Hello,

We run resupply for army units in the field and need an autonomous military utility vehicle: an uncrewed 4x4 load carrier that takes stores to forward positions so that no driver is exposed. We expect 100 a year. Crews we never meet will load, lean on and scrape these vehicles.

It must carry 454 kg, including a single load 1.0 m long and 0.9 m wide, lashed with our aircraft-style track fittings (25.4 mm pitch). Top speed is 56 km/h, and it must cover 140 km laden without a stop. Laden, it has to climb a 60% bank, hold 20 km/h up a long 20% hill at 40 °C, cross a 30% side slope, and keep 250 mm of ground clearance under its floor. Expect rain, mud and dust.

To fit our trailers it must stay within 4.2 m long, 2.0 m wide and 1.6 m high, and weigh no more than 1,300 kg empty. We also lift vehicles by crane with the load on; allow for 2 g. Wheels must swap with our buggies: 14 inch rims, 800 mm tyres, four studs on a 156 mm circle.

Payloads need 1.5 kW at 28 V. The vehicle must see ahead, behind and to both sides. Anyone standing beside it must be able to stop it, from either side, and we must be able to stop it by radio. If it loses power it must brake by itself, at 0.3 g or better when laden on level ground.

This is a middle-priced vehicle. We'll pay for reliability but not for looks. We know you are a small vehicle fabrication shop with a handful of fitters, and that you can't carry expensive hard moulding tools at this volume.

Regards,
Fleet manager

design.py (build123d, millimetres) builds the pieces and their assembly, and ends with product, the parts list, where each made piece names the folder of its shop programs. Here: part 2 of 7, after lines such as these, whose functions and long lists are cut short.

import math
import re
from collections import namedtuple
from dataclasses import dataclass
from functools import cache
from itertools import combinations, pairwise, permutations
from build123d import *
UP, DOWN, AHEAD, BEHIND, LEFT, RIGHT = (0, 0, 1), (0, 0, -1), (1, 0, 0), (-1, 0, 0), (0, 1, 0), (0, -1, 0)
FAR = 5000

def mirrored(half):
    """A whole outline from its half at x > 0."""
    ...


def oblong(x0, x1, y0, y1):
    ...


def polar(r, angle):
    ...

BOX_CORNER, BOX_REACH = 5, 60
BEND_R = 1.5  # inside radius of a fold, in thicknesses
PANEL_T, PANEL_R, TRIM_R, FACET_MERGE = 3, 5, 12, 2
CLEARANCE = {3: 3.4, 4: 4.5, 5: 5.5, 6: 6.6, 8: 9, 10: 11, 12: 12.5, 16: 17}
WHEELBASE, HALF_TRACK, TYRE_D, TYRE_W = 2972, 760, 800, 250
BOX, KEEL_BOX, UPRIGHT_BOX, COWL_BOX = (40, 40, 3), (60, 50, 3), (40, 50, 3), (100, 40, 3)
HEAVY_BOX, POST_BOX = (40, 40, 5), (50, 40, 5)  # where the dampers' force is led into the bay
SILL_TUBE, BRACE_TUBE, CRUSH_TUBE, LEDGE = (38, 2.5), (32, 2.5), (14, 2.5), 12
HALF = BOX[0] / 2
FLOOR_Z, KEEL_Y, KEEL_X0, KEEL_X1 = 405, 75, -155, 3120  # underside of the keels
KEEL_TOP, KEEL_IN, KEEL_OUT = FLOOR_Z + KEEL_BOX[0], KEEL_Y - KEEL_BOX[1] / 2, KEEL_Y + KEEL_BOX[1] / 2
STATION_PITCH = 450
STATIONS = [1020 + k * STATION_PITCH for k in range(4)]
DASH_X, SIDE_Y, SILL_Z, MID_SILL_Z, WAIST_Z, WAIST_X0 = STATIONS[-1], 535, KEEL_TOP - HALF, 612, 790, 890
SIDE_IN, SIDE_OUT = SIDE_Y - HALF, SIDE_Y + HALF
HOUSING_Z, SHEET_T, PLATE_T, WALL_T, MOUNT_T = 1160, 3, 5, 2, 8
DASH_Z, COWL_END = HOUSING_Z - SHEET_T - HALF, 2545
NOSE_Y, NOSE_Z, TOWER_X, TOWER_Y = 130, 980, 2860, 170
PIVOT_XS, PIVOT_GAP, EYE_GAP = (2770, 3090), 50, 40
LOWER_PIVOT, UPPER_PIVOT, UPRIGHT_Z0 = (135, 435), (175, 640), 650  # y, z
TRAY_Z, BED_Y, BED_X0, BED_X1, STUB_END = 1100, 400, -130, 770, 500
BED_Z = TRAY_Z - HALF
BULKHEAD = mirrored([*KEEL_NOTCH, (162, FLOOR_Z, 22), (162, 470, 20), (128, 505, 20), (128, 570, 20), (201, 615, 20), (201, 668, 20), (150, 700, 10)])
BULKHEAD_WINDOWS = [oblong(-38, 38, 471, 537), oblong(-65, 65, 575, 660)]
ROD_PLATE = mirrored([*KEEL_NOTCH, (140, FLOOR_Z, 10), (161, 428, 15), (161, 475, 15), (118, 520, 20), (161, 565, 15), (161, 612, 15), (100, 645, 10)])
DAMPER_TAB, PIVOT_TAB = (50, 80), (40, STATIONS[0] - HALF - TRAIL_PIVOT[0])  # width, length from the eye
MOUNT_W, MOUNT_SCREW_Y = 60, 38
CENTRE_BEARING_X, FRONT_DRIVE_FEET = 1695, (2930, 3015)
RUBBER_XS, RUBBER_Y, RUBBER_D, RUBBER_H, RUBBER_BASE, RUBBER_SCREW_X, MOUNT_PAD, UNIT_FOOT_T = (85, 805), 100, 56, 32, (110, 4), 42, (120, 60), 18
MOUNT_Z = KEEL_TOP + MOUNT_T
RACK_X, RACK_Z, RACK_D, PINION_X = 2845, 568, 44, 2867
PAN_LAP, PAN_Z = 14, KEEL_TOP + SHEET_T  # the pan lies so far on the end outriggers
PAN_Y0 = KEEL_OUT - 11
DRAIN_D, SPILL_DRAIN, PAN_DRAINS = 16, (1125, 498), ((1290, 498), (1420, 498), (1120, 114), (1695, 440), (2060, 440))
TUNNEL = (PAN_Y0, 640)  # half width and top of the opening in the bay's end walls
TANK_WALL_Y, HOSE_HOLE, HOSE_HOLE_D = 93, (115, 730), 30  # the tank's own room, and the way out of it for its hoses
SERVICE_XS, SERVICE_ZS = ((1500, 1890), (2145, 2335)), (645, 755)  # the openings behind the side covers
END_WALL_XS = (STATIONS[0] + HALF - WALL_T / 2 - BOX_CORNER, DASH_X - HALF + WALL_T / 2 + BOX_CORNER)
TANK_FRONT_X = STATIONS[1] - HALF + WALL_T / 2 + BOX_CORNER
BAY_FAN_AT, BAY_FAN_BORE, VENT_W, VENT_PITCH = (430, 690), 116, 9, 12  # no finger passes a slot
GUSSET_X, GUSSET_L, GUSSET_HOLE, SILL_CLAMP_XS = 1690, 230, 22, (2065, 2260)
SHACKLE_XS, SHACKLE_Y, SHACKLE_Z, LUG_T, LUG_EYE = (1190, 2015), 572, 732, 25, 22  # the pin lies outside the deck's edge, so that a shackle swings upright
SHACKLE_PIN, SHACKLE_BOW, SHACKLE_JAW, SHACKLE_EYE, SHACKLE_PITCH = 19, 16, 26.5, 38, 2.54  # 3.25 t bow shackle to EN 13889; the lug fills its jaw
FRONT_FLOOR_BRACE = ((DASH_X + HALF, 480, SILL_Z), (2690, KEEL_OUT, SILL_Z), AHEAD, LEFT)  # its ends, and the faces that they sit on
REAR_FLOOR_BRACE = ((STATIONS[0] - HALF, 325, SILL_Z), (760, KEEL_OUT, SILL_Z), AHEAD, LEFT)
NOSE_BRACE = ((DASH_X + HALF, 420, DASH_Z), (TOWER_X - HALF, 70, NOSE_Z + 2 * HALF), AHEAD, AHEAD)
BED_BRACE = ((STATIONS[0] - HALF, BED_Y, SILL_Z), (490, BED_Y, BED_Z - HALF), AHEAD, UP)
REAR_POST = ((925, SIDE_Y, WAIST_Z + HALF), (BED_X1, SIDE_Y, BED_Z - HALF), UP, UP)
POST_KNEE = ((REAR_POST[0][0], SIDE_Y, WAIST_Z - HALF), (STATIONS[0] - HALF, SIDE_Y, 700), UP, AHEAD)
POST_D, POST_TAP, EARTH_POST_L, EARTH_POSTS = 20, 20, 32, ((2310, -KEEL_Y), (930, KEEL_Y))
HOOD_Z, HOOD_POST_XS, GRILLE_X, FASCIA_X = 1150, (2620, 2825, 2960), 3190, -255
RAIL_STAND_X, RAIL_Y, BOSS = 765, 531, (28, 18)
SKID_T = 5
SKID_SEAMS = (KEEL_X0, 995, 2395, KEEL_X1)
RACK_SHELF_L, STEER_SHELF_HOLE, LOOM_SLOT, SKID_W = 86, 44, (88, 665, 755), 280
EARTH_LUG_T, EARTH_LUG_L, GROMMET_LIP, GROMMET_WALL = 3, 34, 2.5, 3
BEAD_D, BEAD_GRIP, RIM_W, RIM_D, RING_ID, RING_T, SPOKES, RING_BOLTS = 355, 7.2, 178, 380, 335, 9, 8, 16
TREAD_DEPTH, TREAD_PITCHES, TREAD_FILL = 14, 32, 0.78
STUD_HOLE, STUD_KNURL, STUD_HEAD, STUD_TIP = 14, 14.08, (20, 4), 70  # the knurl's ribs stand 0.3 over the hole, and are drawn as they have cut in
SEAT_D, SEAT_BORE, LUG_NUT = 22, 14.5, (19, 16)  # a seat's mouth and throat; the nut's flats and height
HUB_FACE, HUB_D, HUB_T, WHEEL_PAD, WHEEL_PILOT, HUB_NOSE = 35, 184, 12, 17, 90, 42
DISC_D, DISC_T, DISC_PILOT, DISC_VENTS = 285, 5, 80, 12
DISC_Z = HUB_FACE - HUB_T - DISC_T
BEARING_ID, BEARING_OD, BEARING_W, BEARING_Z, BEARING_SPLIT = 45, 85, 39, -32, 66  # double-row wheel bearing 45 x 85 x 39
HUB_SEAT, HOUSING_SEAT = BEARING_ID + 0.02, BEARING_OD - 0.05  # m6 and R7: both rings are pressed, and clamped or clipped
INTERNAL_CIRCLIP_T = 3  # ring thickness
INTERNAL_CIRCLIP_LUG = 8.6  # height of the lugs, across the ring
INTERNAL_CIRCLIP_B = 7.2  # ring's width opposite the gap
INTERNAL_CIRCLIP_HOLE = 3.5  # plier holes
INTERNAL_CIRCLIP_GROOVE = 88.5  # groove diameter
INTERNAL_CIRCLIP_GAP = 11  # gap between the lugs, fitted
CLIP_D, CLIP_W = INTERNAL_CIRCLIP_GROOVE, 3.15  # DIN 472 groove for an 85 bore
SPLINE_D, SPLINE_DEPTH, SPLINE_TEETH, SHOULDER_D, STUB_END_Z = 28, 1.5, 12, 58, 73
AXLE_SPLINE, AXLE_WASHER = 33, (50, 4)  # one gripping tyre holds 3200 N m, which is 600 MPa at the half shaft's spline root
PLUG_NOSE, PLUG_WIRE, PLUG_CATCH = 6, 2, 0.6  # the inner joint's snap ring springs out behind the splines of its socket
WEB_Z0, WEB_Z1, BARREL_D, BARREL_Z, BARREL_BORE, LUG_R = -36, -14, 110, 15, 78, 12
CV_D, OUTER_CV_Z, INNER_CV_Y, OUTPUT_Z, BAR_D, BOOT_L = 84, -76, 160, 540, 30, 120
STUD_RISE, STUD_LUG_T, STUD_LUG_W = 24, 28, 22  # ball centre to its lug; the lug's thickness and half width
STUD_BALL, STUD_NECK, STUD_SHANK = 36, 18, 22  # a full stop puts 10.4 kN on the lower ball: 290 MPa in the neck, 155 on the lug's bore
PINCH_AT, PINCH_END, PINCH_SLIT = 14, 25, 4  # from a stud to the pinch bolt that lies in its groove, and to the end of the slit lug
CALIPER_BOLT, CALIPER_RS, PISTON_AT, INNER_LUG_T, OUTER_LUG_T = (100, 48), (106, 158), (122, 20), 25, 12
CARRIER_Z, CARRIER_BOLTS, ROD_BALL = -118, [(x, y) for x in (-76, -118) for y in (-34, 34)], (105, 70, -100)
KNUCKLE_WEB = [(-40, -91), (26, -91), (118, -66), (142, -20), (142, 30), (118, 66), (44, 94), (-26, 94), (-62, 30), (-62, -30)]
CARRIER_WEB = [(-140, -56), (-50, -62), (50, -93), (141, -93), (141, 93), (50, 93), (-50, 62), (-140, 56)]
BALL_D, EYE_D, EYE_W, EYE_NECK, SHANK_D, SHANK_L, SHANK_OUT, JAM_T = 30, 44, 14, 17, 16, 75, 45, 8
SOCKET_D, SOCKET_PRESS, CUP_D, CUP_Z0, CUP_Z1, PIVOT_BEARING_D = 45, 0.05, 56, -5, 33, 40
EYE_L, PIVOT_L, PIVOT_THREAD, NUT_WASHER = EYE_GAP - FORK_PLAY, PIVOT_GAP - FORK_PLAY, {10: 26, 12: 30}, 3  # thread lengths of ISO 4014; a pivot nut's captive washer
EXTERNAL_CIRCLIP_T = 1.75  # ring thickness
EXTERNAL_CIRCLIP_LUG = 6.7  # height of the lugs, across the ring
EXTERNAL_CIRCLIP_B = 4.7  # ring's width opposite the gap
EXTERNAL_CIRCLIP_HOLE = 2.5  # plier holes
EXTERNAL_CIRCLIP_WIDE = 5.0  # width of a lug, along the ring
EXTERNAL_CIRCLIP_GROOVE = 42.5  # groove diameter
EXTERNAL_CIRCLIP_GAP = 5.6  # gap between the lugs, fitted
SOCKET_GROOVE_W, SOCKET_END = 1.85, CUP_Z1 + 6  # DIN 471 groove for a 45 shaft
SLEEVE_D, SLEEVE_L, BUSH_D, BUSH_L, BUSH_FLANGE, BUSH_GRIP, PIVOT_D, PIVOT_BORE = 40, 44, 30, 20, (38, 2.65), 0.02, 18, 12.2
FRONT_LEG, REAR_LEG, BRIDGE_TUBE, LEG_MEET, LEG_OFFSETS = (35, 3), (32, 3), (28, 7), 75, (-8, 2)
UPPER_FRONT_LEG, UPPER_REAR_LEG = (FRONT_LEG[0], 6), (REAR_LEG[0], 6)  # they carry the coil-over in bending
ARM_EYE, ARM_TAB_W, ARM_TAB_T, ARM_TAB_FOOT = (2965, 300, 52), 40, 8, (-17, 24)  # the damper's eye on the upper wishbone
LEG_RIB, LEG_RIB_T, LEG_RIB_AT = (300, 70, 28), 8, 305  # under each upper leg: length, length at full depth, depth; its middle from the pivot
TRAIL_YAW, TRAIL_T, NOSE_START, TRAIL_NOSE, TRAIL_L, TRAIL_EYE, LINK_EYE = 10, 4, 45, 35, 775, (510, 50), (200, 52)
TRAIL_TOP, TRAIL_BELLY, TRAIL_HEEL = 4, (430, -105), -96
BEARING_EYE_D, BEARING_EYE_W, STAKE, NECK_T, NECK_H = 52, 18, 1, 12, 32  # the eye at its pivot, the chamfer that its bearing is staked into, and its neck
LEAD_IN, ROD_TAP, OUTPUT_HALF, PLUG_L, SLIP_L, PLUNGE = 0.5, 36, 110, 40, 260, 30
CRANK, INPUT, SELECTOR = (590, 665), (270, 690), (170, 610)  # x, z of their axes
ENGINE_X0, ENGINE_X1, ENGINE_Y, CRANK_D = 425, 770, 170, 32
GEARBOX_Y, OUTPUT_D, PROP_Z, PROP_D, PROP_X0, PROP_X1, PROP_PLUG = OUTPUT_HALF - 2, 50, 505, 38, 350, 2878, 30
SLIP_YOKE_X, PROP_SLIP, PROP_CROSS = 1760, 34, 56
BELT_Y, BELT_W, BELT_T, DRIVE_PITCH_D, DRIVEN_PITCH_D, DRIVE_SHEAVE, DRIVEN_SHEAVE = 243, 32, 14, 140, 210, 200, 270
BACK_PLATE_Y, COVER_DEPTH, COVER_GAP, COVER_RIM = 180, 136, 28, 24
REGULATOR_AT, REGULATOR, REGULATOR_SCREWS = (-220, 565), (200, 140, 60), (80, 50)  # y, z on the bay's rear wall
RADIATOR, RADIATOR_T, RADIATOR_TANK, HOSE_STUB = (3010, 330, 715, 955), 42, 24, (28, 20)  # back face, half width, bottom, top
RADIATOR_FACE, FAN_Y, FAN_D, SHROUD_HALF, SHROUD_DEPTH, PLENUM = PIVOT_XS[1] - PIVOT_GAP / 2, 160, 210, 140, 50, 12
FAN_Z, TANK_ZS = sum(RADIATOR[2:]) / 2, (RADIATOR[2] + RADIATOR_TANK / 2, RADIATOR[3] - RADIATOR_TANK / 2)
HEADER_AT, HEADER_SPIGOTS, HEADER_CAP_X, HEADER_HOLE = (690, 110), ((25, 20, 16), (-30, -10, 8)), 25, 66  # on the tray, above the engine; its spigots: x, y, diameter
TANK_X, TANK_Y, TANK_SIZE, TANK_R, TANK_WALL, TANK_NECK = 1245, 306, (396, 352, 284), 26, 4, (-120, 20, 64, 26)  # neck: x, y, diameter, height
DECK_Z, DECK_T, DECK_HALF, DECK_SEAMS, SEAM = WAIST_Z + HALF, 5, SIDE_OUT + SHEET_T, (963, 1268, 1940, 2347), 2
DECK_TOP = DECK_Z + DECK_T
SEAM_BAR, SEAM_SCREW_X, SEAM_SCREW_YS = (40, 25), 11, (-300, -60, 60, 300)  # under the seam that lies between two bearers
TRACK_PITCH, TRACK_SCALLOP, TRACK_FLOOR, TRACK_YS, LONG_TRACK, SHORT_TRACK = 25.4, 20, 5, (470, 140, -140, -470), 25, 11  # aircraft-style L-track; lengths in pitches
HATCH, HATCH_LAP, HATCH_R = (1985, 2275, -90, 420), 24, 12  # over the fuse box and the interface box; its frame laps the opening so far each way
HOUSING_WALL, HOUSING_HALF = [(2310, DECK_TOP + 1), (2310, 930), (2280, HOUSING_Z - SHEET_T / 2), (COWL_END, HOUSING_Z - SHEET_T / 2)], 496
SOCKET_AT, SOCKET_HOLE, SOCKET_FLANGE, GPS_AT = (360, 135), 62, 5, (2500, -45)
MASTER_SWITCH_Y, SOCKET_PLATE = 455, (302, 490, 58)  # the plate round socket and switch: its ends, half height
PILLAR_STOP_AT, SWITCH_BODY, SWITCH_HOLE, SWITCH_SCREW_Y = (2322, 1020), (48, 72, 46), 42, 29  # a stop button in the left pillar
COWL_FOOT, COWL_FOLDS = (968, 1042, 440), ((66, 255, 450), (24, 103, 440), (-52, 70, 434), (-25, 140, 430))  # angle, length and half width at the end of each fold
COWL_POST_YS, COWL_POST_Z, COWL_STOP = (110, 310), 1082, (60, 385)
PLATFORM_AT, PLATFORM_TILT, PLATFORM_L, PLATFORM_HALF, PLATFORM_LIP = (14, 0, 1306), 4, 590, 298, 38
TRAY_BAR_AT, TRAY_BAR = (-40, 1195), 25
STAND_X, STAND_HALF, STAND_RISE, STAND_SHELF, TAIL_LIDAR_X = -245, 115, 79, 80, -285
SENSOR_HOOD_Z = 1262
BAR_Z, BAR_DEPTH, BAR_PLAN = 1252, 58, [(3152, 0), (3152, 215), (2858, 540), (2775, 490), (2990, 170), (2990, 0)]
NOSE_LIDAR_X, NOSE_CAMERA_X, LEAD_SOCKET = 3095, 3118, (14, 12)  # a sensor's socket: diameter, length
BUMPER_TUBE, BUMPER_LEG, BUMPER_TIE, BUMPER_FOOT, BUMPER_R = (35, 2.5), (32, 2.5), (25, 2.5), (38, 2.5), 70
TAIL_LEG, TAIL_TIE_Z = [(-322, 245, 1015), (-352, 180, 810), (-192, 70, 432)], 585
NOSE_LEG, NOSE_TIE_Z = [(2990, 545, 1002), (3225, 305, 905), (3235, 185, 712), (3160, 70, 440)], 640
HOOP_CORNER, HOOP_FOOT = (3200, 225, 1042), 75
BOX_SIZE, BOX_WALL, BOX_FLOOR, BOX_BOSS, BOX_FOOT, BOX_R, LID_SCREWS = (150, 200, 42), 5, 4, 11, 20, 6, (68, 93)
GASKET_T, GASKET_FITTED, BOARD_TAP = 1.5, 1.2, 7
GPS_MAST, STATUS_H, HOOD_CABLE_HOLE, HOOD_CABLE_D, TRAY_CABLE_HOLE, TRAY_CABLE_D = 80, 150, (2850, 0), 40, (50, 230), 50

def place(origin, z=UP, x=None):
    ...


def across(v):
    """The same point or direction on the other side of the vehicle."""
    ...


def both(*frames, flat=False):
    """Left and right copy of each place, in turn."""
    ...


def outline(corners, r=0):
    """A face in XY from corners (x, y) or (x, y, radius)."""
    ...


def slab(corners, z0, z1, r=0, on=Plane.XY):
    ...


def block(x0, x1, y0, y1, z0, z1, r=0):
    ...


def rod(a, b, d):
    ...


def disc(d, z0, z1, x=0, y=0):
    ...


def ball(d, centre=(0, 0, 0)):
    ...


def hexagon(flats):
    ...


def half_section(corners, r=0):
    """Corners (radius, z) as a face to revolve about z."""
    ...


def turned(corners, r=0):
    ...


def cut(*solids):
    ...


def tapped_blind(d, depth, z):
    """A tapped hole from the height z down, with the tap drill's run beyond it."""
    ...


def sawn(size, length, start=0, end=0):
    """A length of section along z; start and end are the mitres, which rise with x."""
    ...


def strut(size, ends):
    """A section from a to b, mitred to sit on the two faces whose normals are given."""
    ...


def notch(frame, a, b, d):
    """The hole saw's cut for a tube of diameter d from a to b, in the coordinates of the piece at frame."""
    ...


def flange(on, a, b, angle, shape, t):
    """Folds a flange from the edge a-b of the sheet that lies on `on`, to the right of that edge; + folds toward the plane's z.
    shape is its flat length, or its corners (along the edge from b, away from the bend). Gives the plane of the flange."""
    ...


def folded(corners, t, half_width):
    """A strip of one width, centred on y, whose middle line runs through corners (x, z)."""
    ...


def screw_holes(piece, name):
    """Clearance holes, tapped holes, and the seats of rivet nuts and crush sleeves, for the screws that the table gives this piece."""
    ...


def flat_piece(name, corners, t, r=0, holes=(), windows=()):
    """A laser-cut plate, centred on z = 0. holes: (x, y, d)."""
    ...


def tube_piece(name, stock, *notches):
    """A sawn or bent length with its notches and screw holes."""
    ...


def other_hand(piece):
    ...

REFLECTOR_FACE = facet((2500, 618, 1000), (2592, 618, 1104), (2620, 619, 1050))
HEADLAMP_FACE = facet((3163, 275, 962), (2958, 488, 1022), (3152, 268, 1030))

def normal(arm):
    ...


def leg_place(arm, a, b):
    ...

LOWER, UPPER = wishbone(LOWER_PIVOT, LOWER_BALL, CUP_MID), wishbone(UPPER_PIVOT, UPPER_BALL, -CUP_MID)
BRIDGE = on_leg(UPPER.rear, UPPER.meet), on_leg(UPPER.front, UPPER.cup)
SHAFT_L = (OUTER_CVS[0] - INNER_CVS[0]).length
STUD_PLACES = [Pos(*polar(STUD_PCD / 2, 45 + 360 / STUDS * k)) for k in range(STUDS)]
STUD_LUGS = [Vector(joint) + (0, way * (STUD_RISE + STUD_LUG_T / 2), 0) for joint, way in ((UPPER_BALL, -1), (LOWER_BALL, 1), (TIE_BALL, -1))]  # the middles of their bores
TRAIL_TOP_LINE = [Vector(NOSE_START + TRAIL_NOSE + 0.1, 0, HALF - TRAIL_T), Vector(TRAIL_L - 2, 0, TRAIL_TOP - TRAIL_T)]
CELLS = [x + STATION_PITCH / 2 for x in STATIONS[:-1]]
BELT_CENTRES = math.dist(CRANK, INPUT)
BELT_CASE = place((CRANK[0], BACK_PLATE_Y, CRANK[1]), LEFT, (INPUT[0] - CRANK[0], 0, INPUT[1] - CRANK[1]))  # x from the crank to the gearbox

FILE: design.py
COVER_SCREWS = [(x + dx, dy) for x, d, angles in ((0, DRIVE_SHEAVE, (100, 180, 260)), (BELT_CENTRES, DRIVEN_SHEAVE, (-85, 0, 85))) for dx, dy in (polar(d / 2 + COVER_GAP + COVER_RIM / 2, a) for a in angles)]
PLATE_SCREWS = [(x, s * y) for x, y in ((0, 60), (BELT_CENTRES, 45)) for s in (-1, 1)]
BAY_FAN_PLACE = place((END_WALL_XS[1] - WALL_T / 2, *BAY_FAN_AT), BEHIND, UP)
GENERATOR_PLACE, SHIFT_PLACE = place((CRANK[0], -ENGINE_Y, CRANK[1]), RIGHT, AHEAD), place((SELECTOR[0], -GEARBOX_Y, SELECTOR[1]), RIGHT, BEHIND)


def cowl_faces():
    """The start of each of the cowl's folds, on its back: x runs up the sheet, y to the right."""
    at = place((COWL_FOOT[0], 0, DECK_TOP), UP, BEHIND)
    for angle, length, _ in COWL_FOLDS:
        r = SHEET_T * (BEND_R + 1 if angle > 0 else -BEND_R)
        at = at * Pos(0, 0, r) * Rot(0, -angle, 0) * Pos(0, 0, -r)
        yield at
        at = at * Pos(length, 0, 0)


def on_run(a, b, z):
    a, b = Vector(a), Vector(b)
    return a + (b - a) * ((z - a.Z) / (b.Z - a.Z))


PLATFORM = Pos(PLATFORM_AT) * Rot(0, PLATFORM_TILT, 0)
TAIL_TIE, NOSE_TIE = on_run(*TAIL_LEG[1:], TAIL_TIE_Z), on_run(*NOSE_LEG[2:], NOSE_TIE_Z)
NOSE_SKID = place((NOSE_LEG[3][0], 0, NOSE_LEG[3][2]), Vector(LEFT).cross(Vector(NOSE_LEG[2]) - NOSE_LEG[3]), LEFT) * Pos(0, 0, (BUMPER_TUBE[0] + SHEET_T) / 2)
HOOP_END = Vector(NOSE_LEG[1]) + (Vector(NOSE_LEG[0]) - Vector(NOSE_LEG[1])).normalized() * HOOP_FOOT
NOSE_HOOP = [HOOP_END, Vector(HOOP_CORNER), across(HOOP_CORNER), across(HOOP_END)]
WALL_FOOT, WALL_HEAD = (Vector(x, 0, z) for x, z in HOUSING_WALL[1:3])
WALL_FACE = place(WALL_FOOT, Vector(RIGHT).cross(WALL_HEAD - WALL_FOOT), RIGHT) * Pos(0, 0, SHEET_T / 2)  # the leaning part, seen from the deck
SOCKET = WALL_FACE * Pos(-SOCKET_AT[0], SOCKET_AT[1], SHEET_T)
LIDARS = [Pos(TAIL_LIDAR_X, 0, SENSOR_HOOD_Z + SHEET_T), Pos(NOSE_LIDAR_X, 0, BAR_Z + SHEET_T) * Rot(0, 0, 180)]
STAND_Z = TRAY_Z + SHEET_T + PANEL_T
SHELF_Z = STAND_Z + STAND_RISE + 2 * (BEND_R + 1) * SHEET_T
SIDE_CAMERA = place((Vector(BAR_PLAN[1]) + Vector(BAR_PLAN[2])) / 2 + (0, 0, BAR_Z), UP, Vector(BAR_PLAN[2]) - Vector(BAR_PLAN[1])) * Rot(0, 0, -90) * Pos(-32, 0, 0)
HEADLAMP, REFLECTOR = HEADLAMP_FACE.location * Pos(155, 33), REFLECTOR_FACE.location * Pos(68, 0)
LONG_TRACKS = [place((DECK_SEAMS[1] + 18, y, DECK_TOP), AHEAD, LEFT) for y in TRACK_YS]
SHORT_TRACKS = [place((x, y, DECK_TOP), AHEAD, LEFT) for x, ys in ((DECK_SEAMS[0] + 14, TRACK_YS[::3]), (DECK_SEAMS[2] + 18, (TRACK_YS[0], *TRACK_YS[2:]))) for y in ys]
INTERFACE = Pos(CELLS[2] - 85, 290, PAN_Z)
BOARD_AT = INTERFACE * Pos(0, 0, BOX_FLOOR + BOX_BOSS)
_, COWL_UPRIGHT, _, COWL_LID = cowl_faces()
PILLAR_STOP = place((PILLAR_STOP_AT[0], SIDE_OUT, PILLAR_STOP_AT[1]), LEFT, AHEAD)
MASTER_SWITCH = WALL_FACE * Pos(-MASTER_SWITCH_Y, SOCKET_AT[1], -SHEET_T)
STOP_BUTTONS = [COWL_UPRIGHT * Pos(*COWL_STOP), PILLAR_STOP]
FILLER = Pos(TANK_X + TANK_NECK[0], TANK_Y + TANK_NECK[1], PAN_Z + TANK_SIZE[2])
REGULATOR_PLACE = place((END_WALL_XS[0] - WALL_T / 2, *REGULATOR_AT), BEHIND, RIGHT)
END_WALLS = [place((END_WALL_XS[0], 0, 0), BEHIND, RIGHT), place((END_WALL_XS[1], 0, 0), AHEAD, LEFT)]
FANS = [place((RADIATOR[0], s * FAN_Y, FAN_Z), AHEAD, LEFT) for s in (1, -1)]
RUBBER_MOUNTS = both(*(Pos(x, RUBBER_Y, MOUNT_Z) for x in RUBBER_XS))
BELT_COVER = BELT_CASE * Pos(0, 0, SHEET_T + GASKET_FITTED)
COVER_FACE = BELT_COVER.position.Y + COVER_DEPTH
HEADER = Pos(*HEADER_AT, TRAY_Z + SHEET_T)
STRUT_FEET = both(*(Pos(x, NOSE_Y, HOOD_Z - PANEL_T) for x in HOOD_POST_XS[1:]))


def hatch_outline(grow):
    x0, x1, y0, y1 = HATCH
    return oblong(x0 - grow, x1 + grow, y0 - grow, y1 + grow)


def hatch_screws(grow):
    (x0, y0), _, (x1, y1), _ = hatch_outline(grow)
    return [Pos(x, y, DECK_TOP) for x in (x0, x1) for y in (y0, (y0 + y1) / 2, y1)]


def track_screws(tracks, pitches):
    return [t * place((0, TRACK_FLOOR, (k + 0.5) * TRACK_PITCH), LEFT) for t in tracks for k in ((0, 8, 16, 23) if pitches == LONG_TRACK else (0, 5, 10))]
DECKS = ["Rear deck", "Middle deck", "Front deck"]
MESH_AT, STATUS_AT, CELLULAR_AT, RADIO_X = PLATFORM * Pos(26, -274), PLATFORM * Pos(565, 275), Pos(TRAY_BAR_AT[0], -150, TRAY_BAR_AT[1]), 140


# ---------------------------------------------------------------- frame

def make_keel():
    return tube_piece("Keel", sawn(KEEL_BOX, KEEL_X1 - KEEL_X0))


def make_keel_tie():
    return tube_piece("Keel tie", sawn(BOX, 2 * KEEL_IN))


def make_outrigger():
    return tube_piece("Outrigger", sawn(BOX, SIDE_Y - KEEL_OUT, end=-45))


def make_bay_post():
    return tube_piece("Bay post", sawn(BOX, WAIST_Z - HALF - SILL_Z, start=-45))


def make_dash_post():
    return tube_piece("Dash post", sawn(HEAVY_BOX, DASH_Z - SILL_Z, -45, 45))


def make_dash_bar():
    return tube_piece("Dash bar", sawn(BOX, 2 * SIDE_Y, -45, 45))


def make_sill():
    return tube_piece("Sill", sawn(SILL_TUBE, STATION_PITCH - BOX[0]))


def make_sill_clamp():
    r = SILL_TUBE[0] / 2
    with BuildPart() as band:
        add([ring(2 * r, 2 * r + 1.4, -7, 7), block(r + 0.1, r + 9, -11, 11, -6, 6)])
        cut(block(r + 0.7, r + 8.3, -11, 10.3, -5.3, 5.3))  # the worm's housing, without its worm
    return band.part


def make_sill_gusset():
    h = (MID_SILL_Z - SILL_Z - SILL_TUBE[0]) / 2
    return flat_piece("Sill gusset", oblong(-GUSSET_L / 2, GUSSET_L / 2, -h, h), SHEET_T, holes=[(x * GUSSET_L / 4, y * h / 2.5, GUSSET_HOLE) for x in (-1, 0, 1) for y in (-1, 1)])


def make_waist_rail():
    return tube_piece("Waist rail", sawn(HEAVY_BOX, DASH_X - HALF - WAIST_X0))


def make_deck_bearer():
    return tube_piece("Deck bearer", sawn(BOX, 2 * SIDE_IN))


def make_dash_tie():
    return tube_piece("Dash tie", sawn(BOX, 2 * SIDE_IN))


def make_cowl_rail():
    return tube_piece("Cowl rail", sawn(COWL_BOX, COWL_END - DASH_X - HALF))


def make_nose_rail():
    return tube_piece("Nose rail", sawn(BOX, PIVOT_XS[1] + PIVOT_GAP / 2 - DASH_X - HALF))


def make_nose_upright():
    return tube_piece("Nose upright", sawn(UPRIGHT_BOX, NOSE_Z - HALF - UPRIGHT_Z0))


def make_tower_bar():
    return tube_piece("Tower bar", sawn(BOX, 2 * TOWER_Y))


def make_bulkhead():
    return flat_piece("Bulkhead", BULKHEAD, PLATE_T, windows=BULKHEAD_WINDOWS)


def make_rod_plate():
    return flat_piece("Rod plate", ROD_PLATE, PLATE_T, holes=[(0, PROP_Z, PROP_CROSS + 6)])


def tab(width, length):
    return [(-width / 2, -width / 2, width / 2), (length, -width / 2), (length, width / 2), (-width / 2, width / 2, width / 2)]


def make_damper_tab():
    return flat_piece("Damper tab", tab(*DAMPER_TAB), PLATE_T)


def make_pivot_tab():
    return flat_piece("Pivot tab", tab(*PIVOT_TAB), PLATE_T)


def make_front_floor_brace():
    return tube_piece("Front floor brace", strut(BRACE_TUBE, FRONT_FLOOR_BRACE))


def make_rear_floor_brace():
    return tube_piece("Rear floor brace", strut(BRACE_TUBE, REAR_FLOOR_BRACE))


def make_nose_brace():
    return tube_piece("Nose brace", strut(BRACE_TUBE, NOSE_BRACE))


def make_bed_brace():
    return tube_piece("Bed brace", strut(BRACE_TUBE, BED_BRACE))


def make_rear_post():
    return tube_piece("Rear post", strut(POST_BOX, REAR_POST))


def make_post_knee():
    return tube_piece("Post knee", strut(HEAVY_BOX, POST_KNEE))


def make_deck_ledge():
    return tube_piece("Deck ledge", block(-LEDGE / 2, LEDGE / 2, -LEDGE / 2, LEDGE / 2, 0, 2 * SIDE_IN))


def make_crush_sleeve():
    return tube_piece("Crush sleeve", sawn(CRUSH_TUBE, BOX[0]))


def make_long_crush_sleeve():
    return tube_piece("Long crush sleeve", sawn(CRUSH_TUBE, UPRIGHT_BOX[1]))


def make_bed_bar():
    return tube_piece("Bed bar", sawn(HEAVY_BOX, 2 * SIDE_OUT))


def make_bed_rail():
    return tube_piece("Bed rail", sawn(HEAVY_BOX, BED_X1 - BED_X0 - BOX[0]))


def make_bed_tie():
    return tube_piece("Bed tie", sawn(BOX, 2 * (BED_Y - HALF)))


def make_tail_bar():
    return tube_piece("Tail bar", sawn(BOX, 2 * (BED_Y + HALF)))


def make_tower_stub():
    return tube_piece("Tower stub", sawn(BOX, STUB_END - BED_Y - HALF))


def make_tail_upright():
    return tube_piece("Tail upright", sawn(BOX, BED_Z - HALF - KEEL_TOP))


def make_mount_plate():
    return flat_piece("Mount plate", oblong(-MOUNT_W / 2, MOUNT_W / 2, 6 - KEEL_OUT, KEEL_OUT - 6), MOUNT_T, 5)


def make_rack_shelf():
    return flat_piece("Rack shelf", mirrored([(85, 0), (85, RACK_SHELF_L, 10)]), MOUNT_T)


def make_steering_shelf():
    edge = PINION_X - PIVOT_XS[0] - PIVOT_GAP / 2
    return flat_piece("Steering shelf", mirrored([(NOSE_Y + HALF, 0), (NOSE_Y + HALF, 30, 10), (70, edge + 65, 20)]), MOUNT_T, holes=[(0, edge, STEER_SHELF_HOLE)])


def make_mount_pad():
    l, w = MOUNT_PAD
    return flat_piece("Mount pad", oblong(-l / 2, l / 2, -w / 2, w / 2), MOUNT_T, 10)


def make_floor_pan():
    """One pan serves both sides. It lies on the keel and all four outriggers, and is welded to them and to the walls all round."""
    x0, x1, y1, (n0, n1) = STATIONS[0] + HALF - PAN_LAP, DASH_X - HALF + PAN_LAP, SIDE_IN - WALL_T, (CENTRE_BEARING_X + s * (MOUNT_W / 2 + 10) for s in (-1, 1))
    corners = [(x0, PAN_Y0), (n0, PAN_Y0), (n0, KEEL_OUT + 2, 5), (n1, KEEL_OUT + 2, 5), (n1, PAN_Y0), (x1, PAN_Y0), (x1, y1), (x0, y1)]
    return flat_piece("Floor pan", corners, SHEET_T, holes=[(*p, DRAIN_D) for p in (SPILL_DRAIN, *PAN_DRAINS)])


def make_bay_wall():
    return flat_piece("Bay wall", oblong(STATIONS[0] + HALF, DASH_X - HALF, KEEL_TOP, WAIST_Z - HALF), WALL_T, windows=[[(*p, 15) for p in oblong(*xs, *SERVICE_ZS)] for xs in SERVICE_XS])


def make_tank_wall():
    """It shuts the tank off from the electrics; the room drains and breathes through the pan, and its seams to the deck are sealed with mastic."""
    t, under, sheet = WALL_T, WAIST_Z - HALF, Plane.XY.offset(-WALL_T / 2)
    x0, x1, front = END_WALL_XS[0] + t / 2, TANK_FRONT_X - (BEND_R + 0.5) * t, SIDE_IN - t - TANK_WALL_Y - (BEND_R + 0.5) * t
    (a, b), (n0, n1), bar = (STATIONS[0] + HALF, STATIONS[1] - HALF), (DECK_SEAMS[1] + s * (SEAM_BAR[0] / 2 + 1) for s in (-1, 1)), DECK_Z - SEAM_BAR[1] - 1
    with BuildPart() as wall:
        add(slab([(x0, PAN_Z), (x1, PAN_Z), (x1, under), (b, under), (b, DECK_Z), (n1, DECK_Z), (n1, bar), (n0, bar), (n0, DECK_Z), (a, DECK_Z), (a, under), (x0, under)], 0, t, on=sheet))
        flange(sheet, (x1, PAN_Z), (x1, under), -90, oblong(0, under - PAN_Z, 0, front), t)
    return wall.part


def loom_slot(grow):
    w, z0, z1 = LOOM_SLOT
    return [(*p, 12 + grow) for p in oblong(-w - grow, w + grow, z0 - grow, z1 + grow)]


def grommet(opening, t, lip=GROMMET_LIP):
    """A rubber rim for an opening in a sheet of thickness t; opening gives the outline, grown by so much."""
    with BuildPart() as rim:
        extrude(opening(0), t / 2, both=True)
        for s in (-1, 1):
            extrude(Pos(0, 0, s * t / 2) * opening(lip), GROMMET_LIP, dir=(0, 0, s))
        extrude(opening(-GROMMET_WALL), FAR, both=True, mode=Mode.SUBTRACT)
    return rim.part


def make_loom_grommet():
    return grommet(lambda grow: outline(loom_slot(grow)), WALL_T)


def make_wall_grommet():
    return grommet(lambda grow: Face(Wire.make_circle(HOSE_HOLE_D / 2 + grow)), WALL_T, 1.5)


def make_tray_grommet():
    return grommet(lambda grow: Face(Wire.make_circle(TRAY_CABLE_D / 2 + grow)), SHEET_T)


def make_hood_grommet():
    return grommet(lambda grow: Face(Wire.make_circle(HOOD_CABLE_D / 2 + grow)), PANEL_T)


def make_bay_end_wall():
    """The slots take the bay fan's air in at the front left; the rear wall is turned round, and lets it out at the right, away from the tank."""
    (w, top), (y, z) = TUNNEL, BAY_FAN_AT
    chords = [(k * VENT_PITCH, math.sqrt((BAY_FAN_BORE / 2) ** 2 - (k * VENT_PITCH) ** 2) - 2) for k in range(-4, 5)]
    vents = [oblong(y + dy - VENT_W / 2, y + dy + VENT_W / 2, z - h, z + h) for dy, h in chords]
    corners = mirrored([(w, top, 15), (w, PAN_Z), (SIDE_IN, PAN_Z), (SIDE_IN, WAIST_Z - HALF)])
    return flat_piece("Bay end wall", corners, WALL_T, holes=[(-HOSE_HOLE[0], HOSE_HOLE[1], HOSE_HOLE_D)], windows=[loom_slot(0), *vents])


def make_shackle_lug():
    """It is welded under the waist rail and up its outer face; x runs outward from the pin, y up."""
    inner, outer, under, r = SIDE_IN + BOX_CORNER - SHACKLE_Y, SIDE_OUT - SHACKLE_Y, WAIST_Z - HALF - SHACKLE_Z, LUG_EYE
    corners = [(inner, under), (inner, under - 12), (-r / 2, -r, r), (r, -r, r), (r, r / 2, r), (outer + 10, under + HALF), (outer, under + HALF), (outer, under)]
    return flat_piece("Shackle lug", corners, LUG_T, holes=[(0, 0, SHACKLE_PIN + 1)])


def post(length, thread=6):
    """A stand-off that is welded on by its foot and tapped at its top."""
    with BuildPart() as piece:
        Cylinder(POST_D / 2, length, align=(Align.CENTER, Align.CENTER, Align.MIN))
        cut(tapped_blind(thread, POST_TAP, length))
    return piece.part


def make_earth_post():
    return post(EARTH_POST_L, 8)


def make_hood_post():
    return post(HOOD_Z - PANEL_T - NOSE_Z - HALF)


def make_cowl_post():
    return post(COWL_UPRIGHT.position.X - BED_X1 - HALF)


def make_grille_post():
    return post(GRILLE_X - PANEL_T - PIVOT_XS[1] - PIVOT_GAP / 2)


def make_fascia_post():
    return post(BED_X0 - HALF - FASCIA_X - PANEL_T)


def make_rail_boss():
    with BuildPart() as piece:
        Cylinder(BOSS[0] / 2, BOSS[1], align=(Align.CENTER, Align.CENTER, Align.MIN))
        cut(disc(12, 0, BOSS[1]))
    return piece.part


def make_earth_lug():
    with BuildPart() as lug:
        add([slab(oblong(-9, 18, -9, 9), 0, EARTH_LUG_T, 8), along_x(14, EARTH_LUG_L, 6, 12)])
        cut(disc(8.4, 0, EARTH_LUG_T))
    return lug.part


def make_rear_skid():
    x0, x1 = SKID_SEAMS[0], SKID_SEAMS[1] - 2
    return flat_piece("Rear skid", mirrored([(KEEL_OUT + 5, x0), (KEEL_OUT + 5, 250, 60), (SKID_W, 620, 60), (SKID_W, x1)]), SKID_T, 10)


def make_middle_skid():
    return flat_piece("Middle skid", oblong(-SKID_W, SKID_W, SKID_SEAMS[1] + 2, SKID_SEAMS[2] - 2), SKID_T, 10)


def make_front_skid():
    x0, x1 = SKID_SEAMS[2] + 2, SKID_SEAMS[3]
    return flat_piece("Front skid", mirrored([(SKID_W, x0), (KEEL_OUT + 5, 2680, 60), (KEEL_OUT + 5, x1)]), SKID_T, 10)


# ---------------------------------------------------------------- wheels, hubs and brakes

def make_tyre():
    r, w, bead, seat = TYRE_D / 2, TYRE_W / 2, (BEAD_D - BEAD_GRIP) / 2, RIM_W / 2
    wall = [(bead, seat), (RIM_D / 2 + 1, seat), (225, w - 8, 40), (275, w + 1, 110), (r - TREAD_DEPTH - 8, w - 24, 36)]
    air = [(bead - 1, seat - 14), (205, seat - 14), (275, w - 10), (r - 60, w - 36), (r - 34, w - 64)]
    whole = lambda half, *crown: [*half, *crown, *((c[0], -c[1], *c[2:]) for c in reversed(half))]
    root, pitch = r - 26, 360 / TREAD_PITCHES
    rows = [(whole([(root, 19), (r, 17)]), 0), ([(root, 27), (root, 66), (r - 5, 64), (r - 1, 29)], 0.5),
            ([(root - 6, 74), (r - 64, w - 24), (r - 62, w - 3), (r - 14, w - 12, 22), (r - 6, 76)], 0.15)]  # section of a block, and its stagger
    with BuildPart() as tyre:
        revolve(half_section(whole(wall, (r - TREAD_DEPTH + 1, 0, 300))), Axis.Z)
        for (corners, stagger), s in ((rows[0], 1), *((row, s) for row in rows[1:] for s in (1, -1))):
            knob = Solid.revolve(half_section([(c[0], s * c[1], *c[2:]) for c in corners]), TREAD_FILL * pitch, Axis.Z)
            add([Rot(0, 0, pitch * (k - 0.3 + s * stagger)) * knob for k in range(TREAD_PITCHES)])
        revolve(half_section(whole(air)), Axis.Z, mode=Mode.SUBTRACT)
    return tyre.part


def seat_cone(throat):
    """The 60 degree seat of a wheel nut, from that diameter up to the wheel's face."""
    pad = HUB_FACE + WHEEL_PAD
    return [(throat / 2, pad - (SEAT_D - throat) / 2 / math.tan(math.radians(30))), (SEAT_D / 2, pad)]


def make_wheel_nut():
    (flats, h), cone = LUG_NUT, seat_cone(SEAT_BORE + 0.5)
    top = cone[1][1] + h
    with BuildPart() as nut:
        revolve(half_section([(0, cone[0][1]), *cone, (SEAT_D / 2, cone[1][1] + 2), (0, cone[1][1] + 2)]), Axis.Z)
        add(slab(hexagon(flats), cone[1][1] + 2, top))
        cut(disc(12, 0, top))
    return nut.part


def make_wheel_stud():
    (d, h), back = STUD_HEAD, HUB_FACE - HUB_T
    with BuildPart() as stud:
        revolve(half_section([(0, back - h), (d / 2, back - h), (d / 2, back), (STUD_KNURL / 2, back), (STUD_KNURL / 2, HUB_FACE - 2), (6, HUB_FACE), (6, STUD_TIP - 1), (5, STUD_TIP), (0, STUD_TIP)]), Axis.Z)
    return stud.part


def make_wheel():
    bead, seat, pad = BEAD_D / 2, RIM_W / 2, HUB_FACE + WHEEL_PAD
    with BuildPart() as wheel:
        revolve(half_section([(bead - 7, -seat - 8), (RIM_D / 2, -seat - 8), (RIM_D / 2, -seat), (bead, -seat), (bead, seat), (RING_ID / 2 - 4, seat), (RING_ID / 2 - 6, pad), (bead - 7, pad - 12)]), Axis.Z)
        face = turned([(WHEEL_PILOT / 2 + 0.1, HUB_FACE), (HUB_D / 2 + 2, HUB_FACE), (HUB_D / 2 + 4, pad), (bead - 6, pad + 8), (bead - 6, seat - 4), (HUB_D / 2 + 8, pad + 20), (HUB_D / 2 + 2, pad), (56, pad), (52, pad + 26), (WHEEL_PILOT / 2 + 0.1, pad + 26)])
        window = slab([(104, -14), (RING_ID / 2 - 8, -42), (RING_ID / 2 - 8, 42), (104, 14)], 0, seat, 9)
        add(face.cut(*(Rot(0, 0, 360 / SPOKES * (k + 0.5)) * window for k in range(SPOKES))))
        add(disc(WHEEL_PILOT + 4, pad + 22, pad + 26))  # centre cap
        cut(*(at * turned([(0, HUB_FACE), (SEAT_BORE / 2, HUB_FACE), *seat_cone(SEAT_BORE), (0, pad)]) for at in STUD_PLACES))
    return wheel.part


def make_bead_ring():
    with BuildPart() as ring:
        revolve(half_section([(RING_ID / 2, RIM_W / 2), (RIM_D / 2, RIM_W / 2), (RIM_D / 2, RIM_W / 2 + RING_T, 3), (RING_ID / 2, RIM_W / 2 + RING_T, 2)]), Axis.Z)
        add([Pos(*polar((RING_ID + RIM_D) / 4, 360 / RING_BOLTS * k)) * slab(hexagon(12), RIM_W / 2 + 1, RIM_W / 2 + RING_T + 5) for k in range(RING_BOLTS)])
    return ring.part


def spline(play=0, d=SPLINE_D):
    return [polar(d / 2 - SPLINE_DEPTH * (k % 2) - play, 180 / SPLINE_TEETH * k) for k in range(2 * SPLINE_TEETH)]


HUB_PROFILE = [(BEARING_ID / 2 - 1, BEARING_Z + 1), (HUB_SEAT / 2, BEARING_Z + 2), (HUB_SEAT / 2, BEARING_Z + BEARING_W), (SHOULDER_D / 2, BEARING_Z + BEARING_W), (SHOULDER_D / 2, DISC_Z - 4),
               (DISC_PILOT / 2 - 1, DISC_Z), (DISC_PILOT / 2, DISC_Z + 1), (DISC_PILOT / 2, DISC_Z + DISC_T), (HUB_D / 2, DISC_Z + DISC_T), (HUB_D / 2, HUB_FACE - 1), (HUB_D / 2 - 1, HUB_FACE),
               (WHEEL_PILOT / 2, HUB_FACE), (WHEEL_PILOT / 2, HUB_NOSE - 1), (WHEEL_PILOT / 2 - 1, HUB_NOSE)]

def make_hub():
    with BuildPart() as hub:
        revolve(half_section([(0, BEARING_Z + 1), *HUB_PROFILE, (0, HUB_NOSE)]), Axis.Z)
        cut(slab(spline(0, AXLE_SPLINE), BEARING_Z, HUB_NOSE), *(at * disc(STUD_HOLE, DISC_Z, HUB_FACE) for at in STUD_PLACES))
        screw_holes(hub, "Hub")
    return hub.part


def make_brake_disc():
    with BuildPart() as plate:
        Cylinder(DISC_D / 2, DISC_T)
        Hole(DISC_PILOT / 2 + 0.15)
        with PolarLocations(DISC_D / 2 - 11, DISC_VENTS), Locations((0, 0), (-10, 22)):
            Hole(4)
        with Locations(*STUD_PLACES):
            Hole(STUD_HEAD[0] / 2 + 0.5)  # clear of the studs' heads
        screw_holes(plate, "Brake disc")
    return plate.part


def make_caliper():
    sector = lambda r0, r1, a: [polar(r0, -a), polar(r1, -a), polar(r1 + 4, -a / 3), polar(r1 + 4, a / 3), polar(r1, a), polar(r0, a)]
    with BuildPart() as caliper:
        add(slab(sector(*CALIPER_RS, 24), WEB_Z1 + 2, DISC_Z + 28, 6))
        add([disc(24, WEB_Z1, DISC_Z - 2, CALIPER_BOLT[0], s * CALIPER_BOLT[1]) for s in (-1, 1)])
        add([disc(34, WEB_Z1 + 1, DISC_Z + 31, PISTON_AT[0], s * PISTON_AT[1]) for s in (-1, 1)])  # piston housings
        cut(disc(DISC_D + 6, DISC_Z - 0.3, DISC_Z + DISC_T + 0.3))
        screw_holes(caliper, "Caliper")
    return caliper.part


def ring(inside, outside, z0, z1):
    with BuildPart() as piece:
        revolve(half_section(oblong(inside / 2, outside / 2, z0, z1)), Axis.Z)
    return piece.part


def make_bearing_inner_ring():
    return ring(BEARING_ID, BEARING_SPLIT - 0.1, BEARING_Z, BEARING_Z + BEARING_W)


def make_bearing_outer_ring():
    return ring(BEARING_SPLIT, BEARING_OD, BEARING_Z, BEARING_Z + BEARING_W)


def make_internal_circlip_ring():
    outer = INTERNAL_CIRCLIP_GROOVE / 2  # it presses on the groove's floor
    reach, across = outer - INTERNAL_CIRCLIP_LUG + INTERNAL_CIRCLIP_HOLE, INTERNAL_CIRCLIP_GAP / 2 + INTERNAL_CIRCLIP_HOLE  # a plier hole from the middle of the ring, and of the gap
    turn = math.asin(across / reach)
    with BuildPart() as ring:
        with BuildSketch() as flat:
            Circle(outer + INTERNAL_CIRCLIP_B)
            with Locations((0, -0.2 * INTERNAL_CIRCLIP_B)):
                Circle(outer - 0.8 * INTERNAL_CIRCLIP_B, mode=Mode.SUBTRACT)  # off centre: the ring thins towards its lugs
            with Locations(Location((0, 0, 0), (0, 0, math.degrees(turn)))):
                with Locations((-INTERNAL_CIRCLIP_GAP / 4, -outer)):
                    Rectangle(2 * INTERNAL_CIRCLIP_HOLE + INTERNAL_CIRCLIP_GAP / 2, 2 * INTERNAL_CIRCLIP_LUG)
            mirror(about=Plane.YZ)
            Circle(outer, mode=Mode.INTERSECT)
            Rectangle(INTERNAL_CIRCLIP_GAP, 2 * outer, align=(Align.CENTER, Align.MAX), mode=Mode.SUBTRACT)
            fillet(flat.vertices(), 0.2 * INTERNAL_CIRCLIP_B)
            with Locations(*[(side * across, -reach * math.cos(turn)) for side in (-1, 1)]):
                Circle(INTERNAL_CIRCLIP_HOLE / 2, mode=Mode.SUBTRACT)  # for the pliers
        extrude(amount=INTERNAL_CIRCLIP_T)
    return ring.part


def bearing_barrel(web):
    extrude(Pos(0, 0, WEB_Z0) * outline(web, LUG_R), WEB_Z1 - WEB_Z0)
    add(disc(BARREL_D, WEB_Z1, BARREL_Z))
    z = BEARING_Z + BEARING_W
    cut(disc(BARREL_BORE, WEB_Z0, BARREL_Z), disc(HOUSING_SEAT, BEARING_Z, BARREL_Z), disc(CLIP_D, z, z + CLIP_W))
    cut(turned([(0, BARREL_Z - 2 * LEAD_IN), (HOUSING_SEAT / 2, BARREL_Z - 2 * LEAD_IN), (HOUSING_SEAT / 2 + 2 * LEAD_IN, BARREL_Z), (0, BARREL_Z)]))


def pinch_slit(x, y, z):
    return block(x - PINCH_SLIT / 2, x + PINCH_SLIT / 2, y - STUD_LUG_T / 2, y + STUD_LUG_T / 2, z - PINCH_END, z)


def make_left_knuckle():
    """Each ball stud's shank stands in a slit lug, which a pinch bolt draws shut."""
    with BuildPart() as knuckle:
        bearing_barrel(KNUCKLE_WEB)
        for x, y, z in STUD_LUGS:
            y0, y1 = y - STUD_LUG_T / 2, y + STUD_LUG_T / 2
            add(slab(oblong(x - STUD_LUG_W, x + STUD_LUG_W, y0, y1), z - PINCH_END, WEB_Z0, 4))
            cut(rod((x, y0, z), (x, y1, z), STUD_SHANK), pinch_slit(x, y, z))
            cut(along_x(x - STUD_LUG_W, x + STUD_LUG_W, z - PINCH_AT, CLEARANCE[10], y))
        screw_holes(knuckle, "Left knuckle")
    return knuckle.part


def make_right_knuckle():
    return other_hand(make_left_knuckle())


def make_carrier():
    x, y, z = ROD_BALL
    with BuildPart() as carrier:
        bearing_barrel(CARRIER_WEB)
        add(slab(oblong(-134, -60, -50, 50), CARRIER_Z, WEB_Z0, LUG_R))  # pad for the trailing arm
        for s in (-1, 1):  # a fork for each radius rod
            add([slab(oblong(x0, x0 + t, s * y - 18, s * y + 18), CARRIER_Z, WEB_Z0, 5) for x0, t in ((x - EYE_GAP / 2 - INNER_LUG_T, INNER_LUG_T), (x + EYE_GAP / 2, OUTER_LUG_T))])
            cut(rod((x, s * y, z), (x + EYE_GAP, s * y, z), CLEARANCE[12]))
        cut(slab(oblong(-120, -74, -17, 17), CARRIER_Z, CARRIER_Z + 50, LUG_R))
        screw_holes(carrier, "Carrier")
    return carrier.part


# ---------------------------------------------------------------- half shafts

def make_outer_joint():
    with BuildPart() as joint:
        add(ball(CV_D, (0, 0, OUTER_CV_Z)))
        add([disc(SHOULDER_D - 8, OUTER_CV_Z, BEARING_Z - 4), disc(SHOULDER_D, BEARING_Z - 4, BEARING_Z), slab(spline(0.03, AXLE_SPLINE), BEARING_Z, HUB_NOSE - 3), disc(20, HUB_NOSE - 3, STUB_END_Z)])
    return joint.part


PLUG_END = OUTPUT_HALF - INNER_CV_Y - PLUG_L
PLUG_RING_R = AXLE_SPLINE / 2 - SPLINE_DEPTH + PLUG_CATCH - PLUG_WIRE / 2


def make_inner_joint():
    z = OUTPUT_HALF - INNER_CV_Y
    with BuildPart() as joint:
        add(ball(CV_D))
        add([disc(SHOULDER_D - 10, z, 0), slab(spline(0.03, AXLE_SPLINE), PLUG_END, z), disc(2 * PLUG_RING_R - PLUG_WIRE - 2 * PLUG_CATCH - 0.2, PLUG_END - PLUG_NOSE, PLUG_END),
             disc(AXLE_SPLINE - 2 * SPLINE_DEPTH - 0.4, PLUG_END - PLUG_NOSE, PLUG_END - PLUG_WIRE - 0.1)])
    return joint.part


def make_plug_ring():
    with BuildPart() as wire:
        revolve(Plane.XZ * Pos(PLUG_RING_R, PLUG_END - PLUG_WIRE / 2 - 0.05) * Face(Wire.make_circle(PLUG_WIRE / 2)), Axis.Z, 330)
    return wire.part


def make_axle_washer():
    return ring(21, AXLE_WASHER[0], 0, AXLE_WASHER[1])


def boot():
    """The bar's end in its pleated boot, round the joint's bell."""
    pleats = [(BAR_D / 2 + (32 - 28 * k / 10) * (0.75 if k % 2 else 1), 32 + (BOOT_L - 32) * k / 10) for k in range(11)]
    revolve(half_section([(0, -9), (CV_D / 2 + 3, -9), (CV_D / 2 + 3, 24), *pleats, (BAR_D / 2, BOOT_L), (0, BOOT_L)]), Axis.Z)
    cut(ball(CV_D + 0.1))


def make_inner_bar():
    with BuildPart() as bar:
        boot()
        add([disc(AXLE_SPLINE + 8, BOOT_L, SLIP_L)])
        cut(slab(spline(0, AXLE_SPLINE), BOOT_L + 10, SLIP_L))
    return bar.part


def make_outer_bar():
    with BuildPart() as bar:
        boot()
        add([disc(BAR_D, BOOT_L, SHAFT_L - SLIP_L - PLUNGE), slab(spline(0.03, AXLE_SPLINE), SHAFT_L - SLIP_L - PLUNGE, SHAFT_L - BOOT_L - 10 - PLUNGE)])
    return bar.part


# ---------------------------------------------------------------- ball joints and rod ends

def eye(at=Pos()):
    """A spherical eye with its bore along y; gives the ring and the ball's room."""
    return at * rod((0, -EYE_W / 2, 0), (0, EYE_W / 2, 0), EYE_D), at * ball(BALL_D + 0.06)


def eye_ball():
    """The ball of an eye with its two spacers, along z."""
    with BuildPart() as piece:
        Sphere(BALL_D / 2)
        Cylinder(EYE_NECK / 2, EYE_L)
        chamfer(piece.faces().filter_by(GeomType.PLANE).edges(), LEAD_IN)
        Hole(6.05)
    return piece.part


def make_rod_end():
    ring, room = eye()
    with BuildPart() as end:
        add([ring, disc(SHANK_D, EYE_D / 2 - 3, SHANK_L)])
        cut(room)
    return end.part


def make_rod_end_ball():
    return eye_ball()


def stud_mouth():
    return turned([(0, 0), (20.5, -10), (0, -10)])


def socket():
    """The housing of a ball joint whose stud leaves toward -z."""
    revolve(half_section([(0, -8), (CUP_D / 2 - 1, -8), (CUP_D / 2 - 1, CUP_Z0), (SOCKET_D / 2, CUP_Z0), (SOCKET_D / 2, SOCKET_END - 1), (SOCKET_D / 2 - 1, SOCKET_END), (0, SOCKET_END)]), Axis.Z)
    cut(turned(oblong(EXTERNAL_CIRCLIP_GROOVE / 2, SOCKET_D, CUP_Z1, CUP_Z1 + SOCKET_GROOVE_W)))
    cut(ball(STUD_BALL + 0.06), stud_mouth())


def make_ball_joint():
    with BuildPart() as joint:
        socket()
    return joint.part


def make_external_circlip_ring():
    inner = EXTERNAL_CIRCLIP_GROOVE / 2  # it sits on the groove's floor
    across = EXTERNAL_CIRCLIP_GAP / 2 + EXTERNAL_CIRCLIP_WIDE / 2  # from the middle to a plier hole
    with BuildPart() as ring:
        with BuildSketch() as flat:
            with Locations((0, 0.2 * EXTERNAL_CIRCLIP_B)):
                Circle(inner + 0.8 * EXTERNAL_CIRCLIP_B)  # off centre: the ring thins towards its lugs
            with Locations((-across, -0.6 * inner), (across, -0.6 * inner)):
                Rectangle(EXTERNAL_CIRCLIP_WIDE, inner + EXTERNAL_CIRCLIP_LUG, align=(Align.CENTER, Align.MAX))
            Circle(inner + EXTERNAL_CIRCLIP_LUG, mode=Mode.INTERSECT)
            Circle(inner, mode=Mode.SUBTRACT)
            Rectangle(EXTERNAL_CIRCLIP_GAP, inner + 2 * EXTERNAL_CIRCLIP_LUG, align=(Align.CENTER, Align.MAX), mode=Mode.SUBTRACT)
            fillet(flat.vertices(), 0.15 * EXTERNAL_CIRCLIP_B)
            down = math.sqrt((inner + EXTERNAL_CIRCLIP_LUG - EXTERNAL_CIRCLIP_HOLE) ** 2 - across**2)
            with Locations((-across, -down), (across, -down)):
                Circle(EXTERNAL_CIRCLIP_HOLE / 2, mode=Mode.SUBTRACT)  # for the pliers
        extrude(amount=EXTERNAL_CIRCLIP_T)
    return ring.part


def ball_stud():
    """Its shank has a groove for the pinch bolt, so that it can't leave the lug even if the bolt slackens."""
    r, end = STUD_SHANK / 2 - 0.01, -STUD_RISE - STUD_LUG_T
    with BuildPart() as stud:
        Sphere(STUD_BALL / 2)
        revolve(half_section([(0, 0), (STUD_NECK / 2, 0), (STUD_NECK / 2, -17, 6), (r, -STUD_RISE), (r, end + 1), (r - 1, end), (0, end)]), Axis.Z)
        revolve(Plane.XZ * Pos(PINCH_AT, end + STUD_LUG_T / 2) * Face(Wire.make_circle(5.2)), Axis.Z, mode=Mode.SUBTRACT)
    return stud.part


def make_ball_joint_stud():
    return ball_stud()


def make_tie_rod_end():
    with BuildPart() as end:
        add([rod((-8, 0, 0), (22, 0, 0), SOCKET_D), disc(SHANK_D, SOCKET_D / 2 - 3, SHANK_L)])
        cut(ball(STUD_BALL + 0.06), Rot(0, 90, 0) * stud_mouth())
    return end.part


def make_tie_rod_stud():
    return ball_stud()


# ---------------------------------------------------------------- wishbones

def make_pivot_sleeve():
    with BuildPart() as sleeve:
        Cylinder(SLEEVE_D / 2, SLEEVE_L)
        Hole(BUSH_D / 2)
        chamfer(sleeve.edges().filter_by(GeomType.CIRCLE), LEAD_IN)
    return sleeve.part


def make_pivot_bush():
    d, t = BUSH_FLANGE
    with BuildPart() as bush:
        revolve(half_section([(PIVOT_D / 2, -BUSH_L), (BUSH_D / 2 - 1, -BUSH_L), (BUSH_D / 2 + BUSH_GRIP, 1 - BUSH_L), (BUSH_D / 2 + BUSH_GRIP, 0), (d / 2, 0), (d / 2, t), (PIVOT_D / 2, t)]), Axis.Z)
    return bush.part


def make_pivot_tube():
    with BuildPart() as tube:
        Cylinder(PIVOT_D / 2 - 0.04, PIVOT_L)
        chamfer(tube.edges().filter_by(GeomType.CIRCLE), LEAD_IN)
        Hole(PIVOT_BORE / 2)
    return tube.part


def make_joint_cup():
    with BuildPart() as cup:
        Cylinder(CUP_D / 2, CUP_Z1 - CUP_Z0)
        Hole((SOCKET_D - SOCKET_PRESS) / 2)
        chamfer(cup.edges().filter_by(GeomType.CIRCLE), LEAD_IN)
    return cup.part


def front_leg(name, arm, size):
    at = leg_place(arm, arm.front, arm.cup)
    return tube_piece(name, sawn(size, (arm.cup - arm.front).length - 10), notch(at, arm.rear, arm.front, SLEEVE_D), notch(at, arm.cup, arm.cup + normal(arm), CUP_D))


def rear_leg(name, arm, size):
    at = leg_place(arm, arm.rear, arm.meet)
    return tube_piece(name, sawn(size, (arm.meet - arm.rear).length), notch(at, arm.rear, arm.front, SLEEVE_D), notch(at, arm.front, arm.cup, FRONT_LEG[0]))


def make_lower_front_leg():
    return front_leg("Lower front leg", LOWER, FRONT_LEG)


def make_lower_rear_leg():
    return rear_leg("Lower rear leg", LOWER, REAR_LEG)


def make_upper_front_leg():
    return front_leg("Upper front leg", UPPER, UPPER_FRONT_LEG)


def make_upper_rear_leg():
    return rear_leg("Upper rear leg", UPPER, UPPER_REAR_LEG)


def make_damper_bridge():
    at = leg_place(UPPER, *BRIDGE)
    return tube_piece("Damper bridge", sawn(BRIDGE_TUBE, (BRIDGE[1] - BRIDGE[0]).length), notch(at, UPPER.rear, UPPER.meet, REAR_LEG[0]), notch(at, UPPER.front, UPPER.cup, FRONT_LEG[0]))


def make_arm_tab():
    w, foot = ARM_TAB_W / 2, ARM_EYE[2] - 4
    return flat_piece("Arm tab", [(-w, -w, w - 1), (0, -w), (foot, -ARM_TAB_FOOT[1]), (foot, -ARM_TAB_FOOT[0]), (0, w), (-w, w, w - 1)], ARM_TAB_T, holes=[(ARM_EYE[2], 0, BRIDGE_TUBE[0])])


def make_leg_rib():
    length, flat, depth = LEG_RIB
    return flat_piece("Leg rib", mirrored([(length / 2, 0), (length / 2, 5), (flat / 2, depth, 100)]), LEG_RIB_T)


def rib_place(a, b, tube):
    way = (b - a).normalized()
    return place(a + way * LEG_RIB_AT - normal(UPPER) * tube[0] / 2, way.cross(-normal(UPPER)), way)


# ---------------------------------------------------------------- trailing arms and rods

def trail_top(x):
    """Height of the arm's top edge."""
    x0 = NOSE_START + TRAIL_NOSE
    return HALF + (TRAIL_TOP - HALF) * max(x - x0, 0) / (TRAIL_L - x0)


def make_trailing_side():
    x0 = NOSE_START + TRAIL_NOSE
    ears = [c for x, z in (TRAIL_EYE, LINK_EYE) for c in ((x + 50, trail_top(x + 50), 15), (x + 12, z + 21, 18), (x - 12, z + 21, 18), (x - 50, trail_top(x - 50), 15))]
    corners = [(NOSE_START, -HALF), (x0, -HALF), (*TRAIL_BELLY, 80), (TRAIL_L, TRAIL_HEEL, 6), (TRAIL_L, TRAIL_TOP), *ears, (x0, HALF), (NOSE_START, HALF)]
    return flat_piece("Trailing side", corners, TRAIL_T)


def make_trailing_top():
    return flat_piece("Trailing top", oblong(0, (TRAIL_TOP_LINE[1] - TRAIL_TOP_LINE[0]).length, -EYE_GAP / 2, EYE_GAP / 2), SHEET_T)


def make_trailing_bottom():
    k = TRAIL_T + 1
    with BuildPart() as strip:
        add(folded([(NOSE_START + TRAIL_NOSE + 1, k - HALF), (TRAIL_BELLY[0], TRAIL_BELLY[1] + k), (TRAIL_L - k, TRAIL_HEEL + k), (TRAIL_L - k, TRAIL_TOP - k - 2)], SHEET_T, EYE_GAP / 2))
    return strip.part


def make_trailing_nose():
    return tube_piece("Trailing nose", block(-HALF, HALF, -HALF, HALF, 0, TRAIL_NOSE))


def make_trailing_neck():
    return flat_piece("Trailing neck", oblong(0, NOSE_START, -NECK_H / 2, NECK_H / 2), NECK_T, holes=[(0, 0, BEARING_EYE_D)])


def make_trailing_eye():
    with BuildPart() as sleeve:
        Cylinder(BEARING_EYE_D / 2, BEARING_EYE_W)
        Hole((PIVOT_BEARING_D - SOCKET_PRESS) / 2)
        chamfer(sleeve.edges().filter_by(GeomType.CIRCLE), STAKE)
    return sleeve.part


def make_pivot_bearing():
    """The outer ring of a spherical bearing."""
    with BuildPart() as outer:
        Cylinder(PIVOT_BEARING_D / 2, BEARING_EYE_W)
        cut(ball(BALL_D + 0.06))
    return outer.part


def make_pivot_bearing_ball():
    return eye_ball()
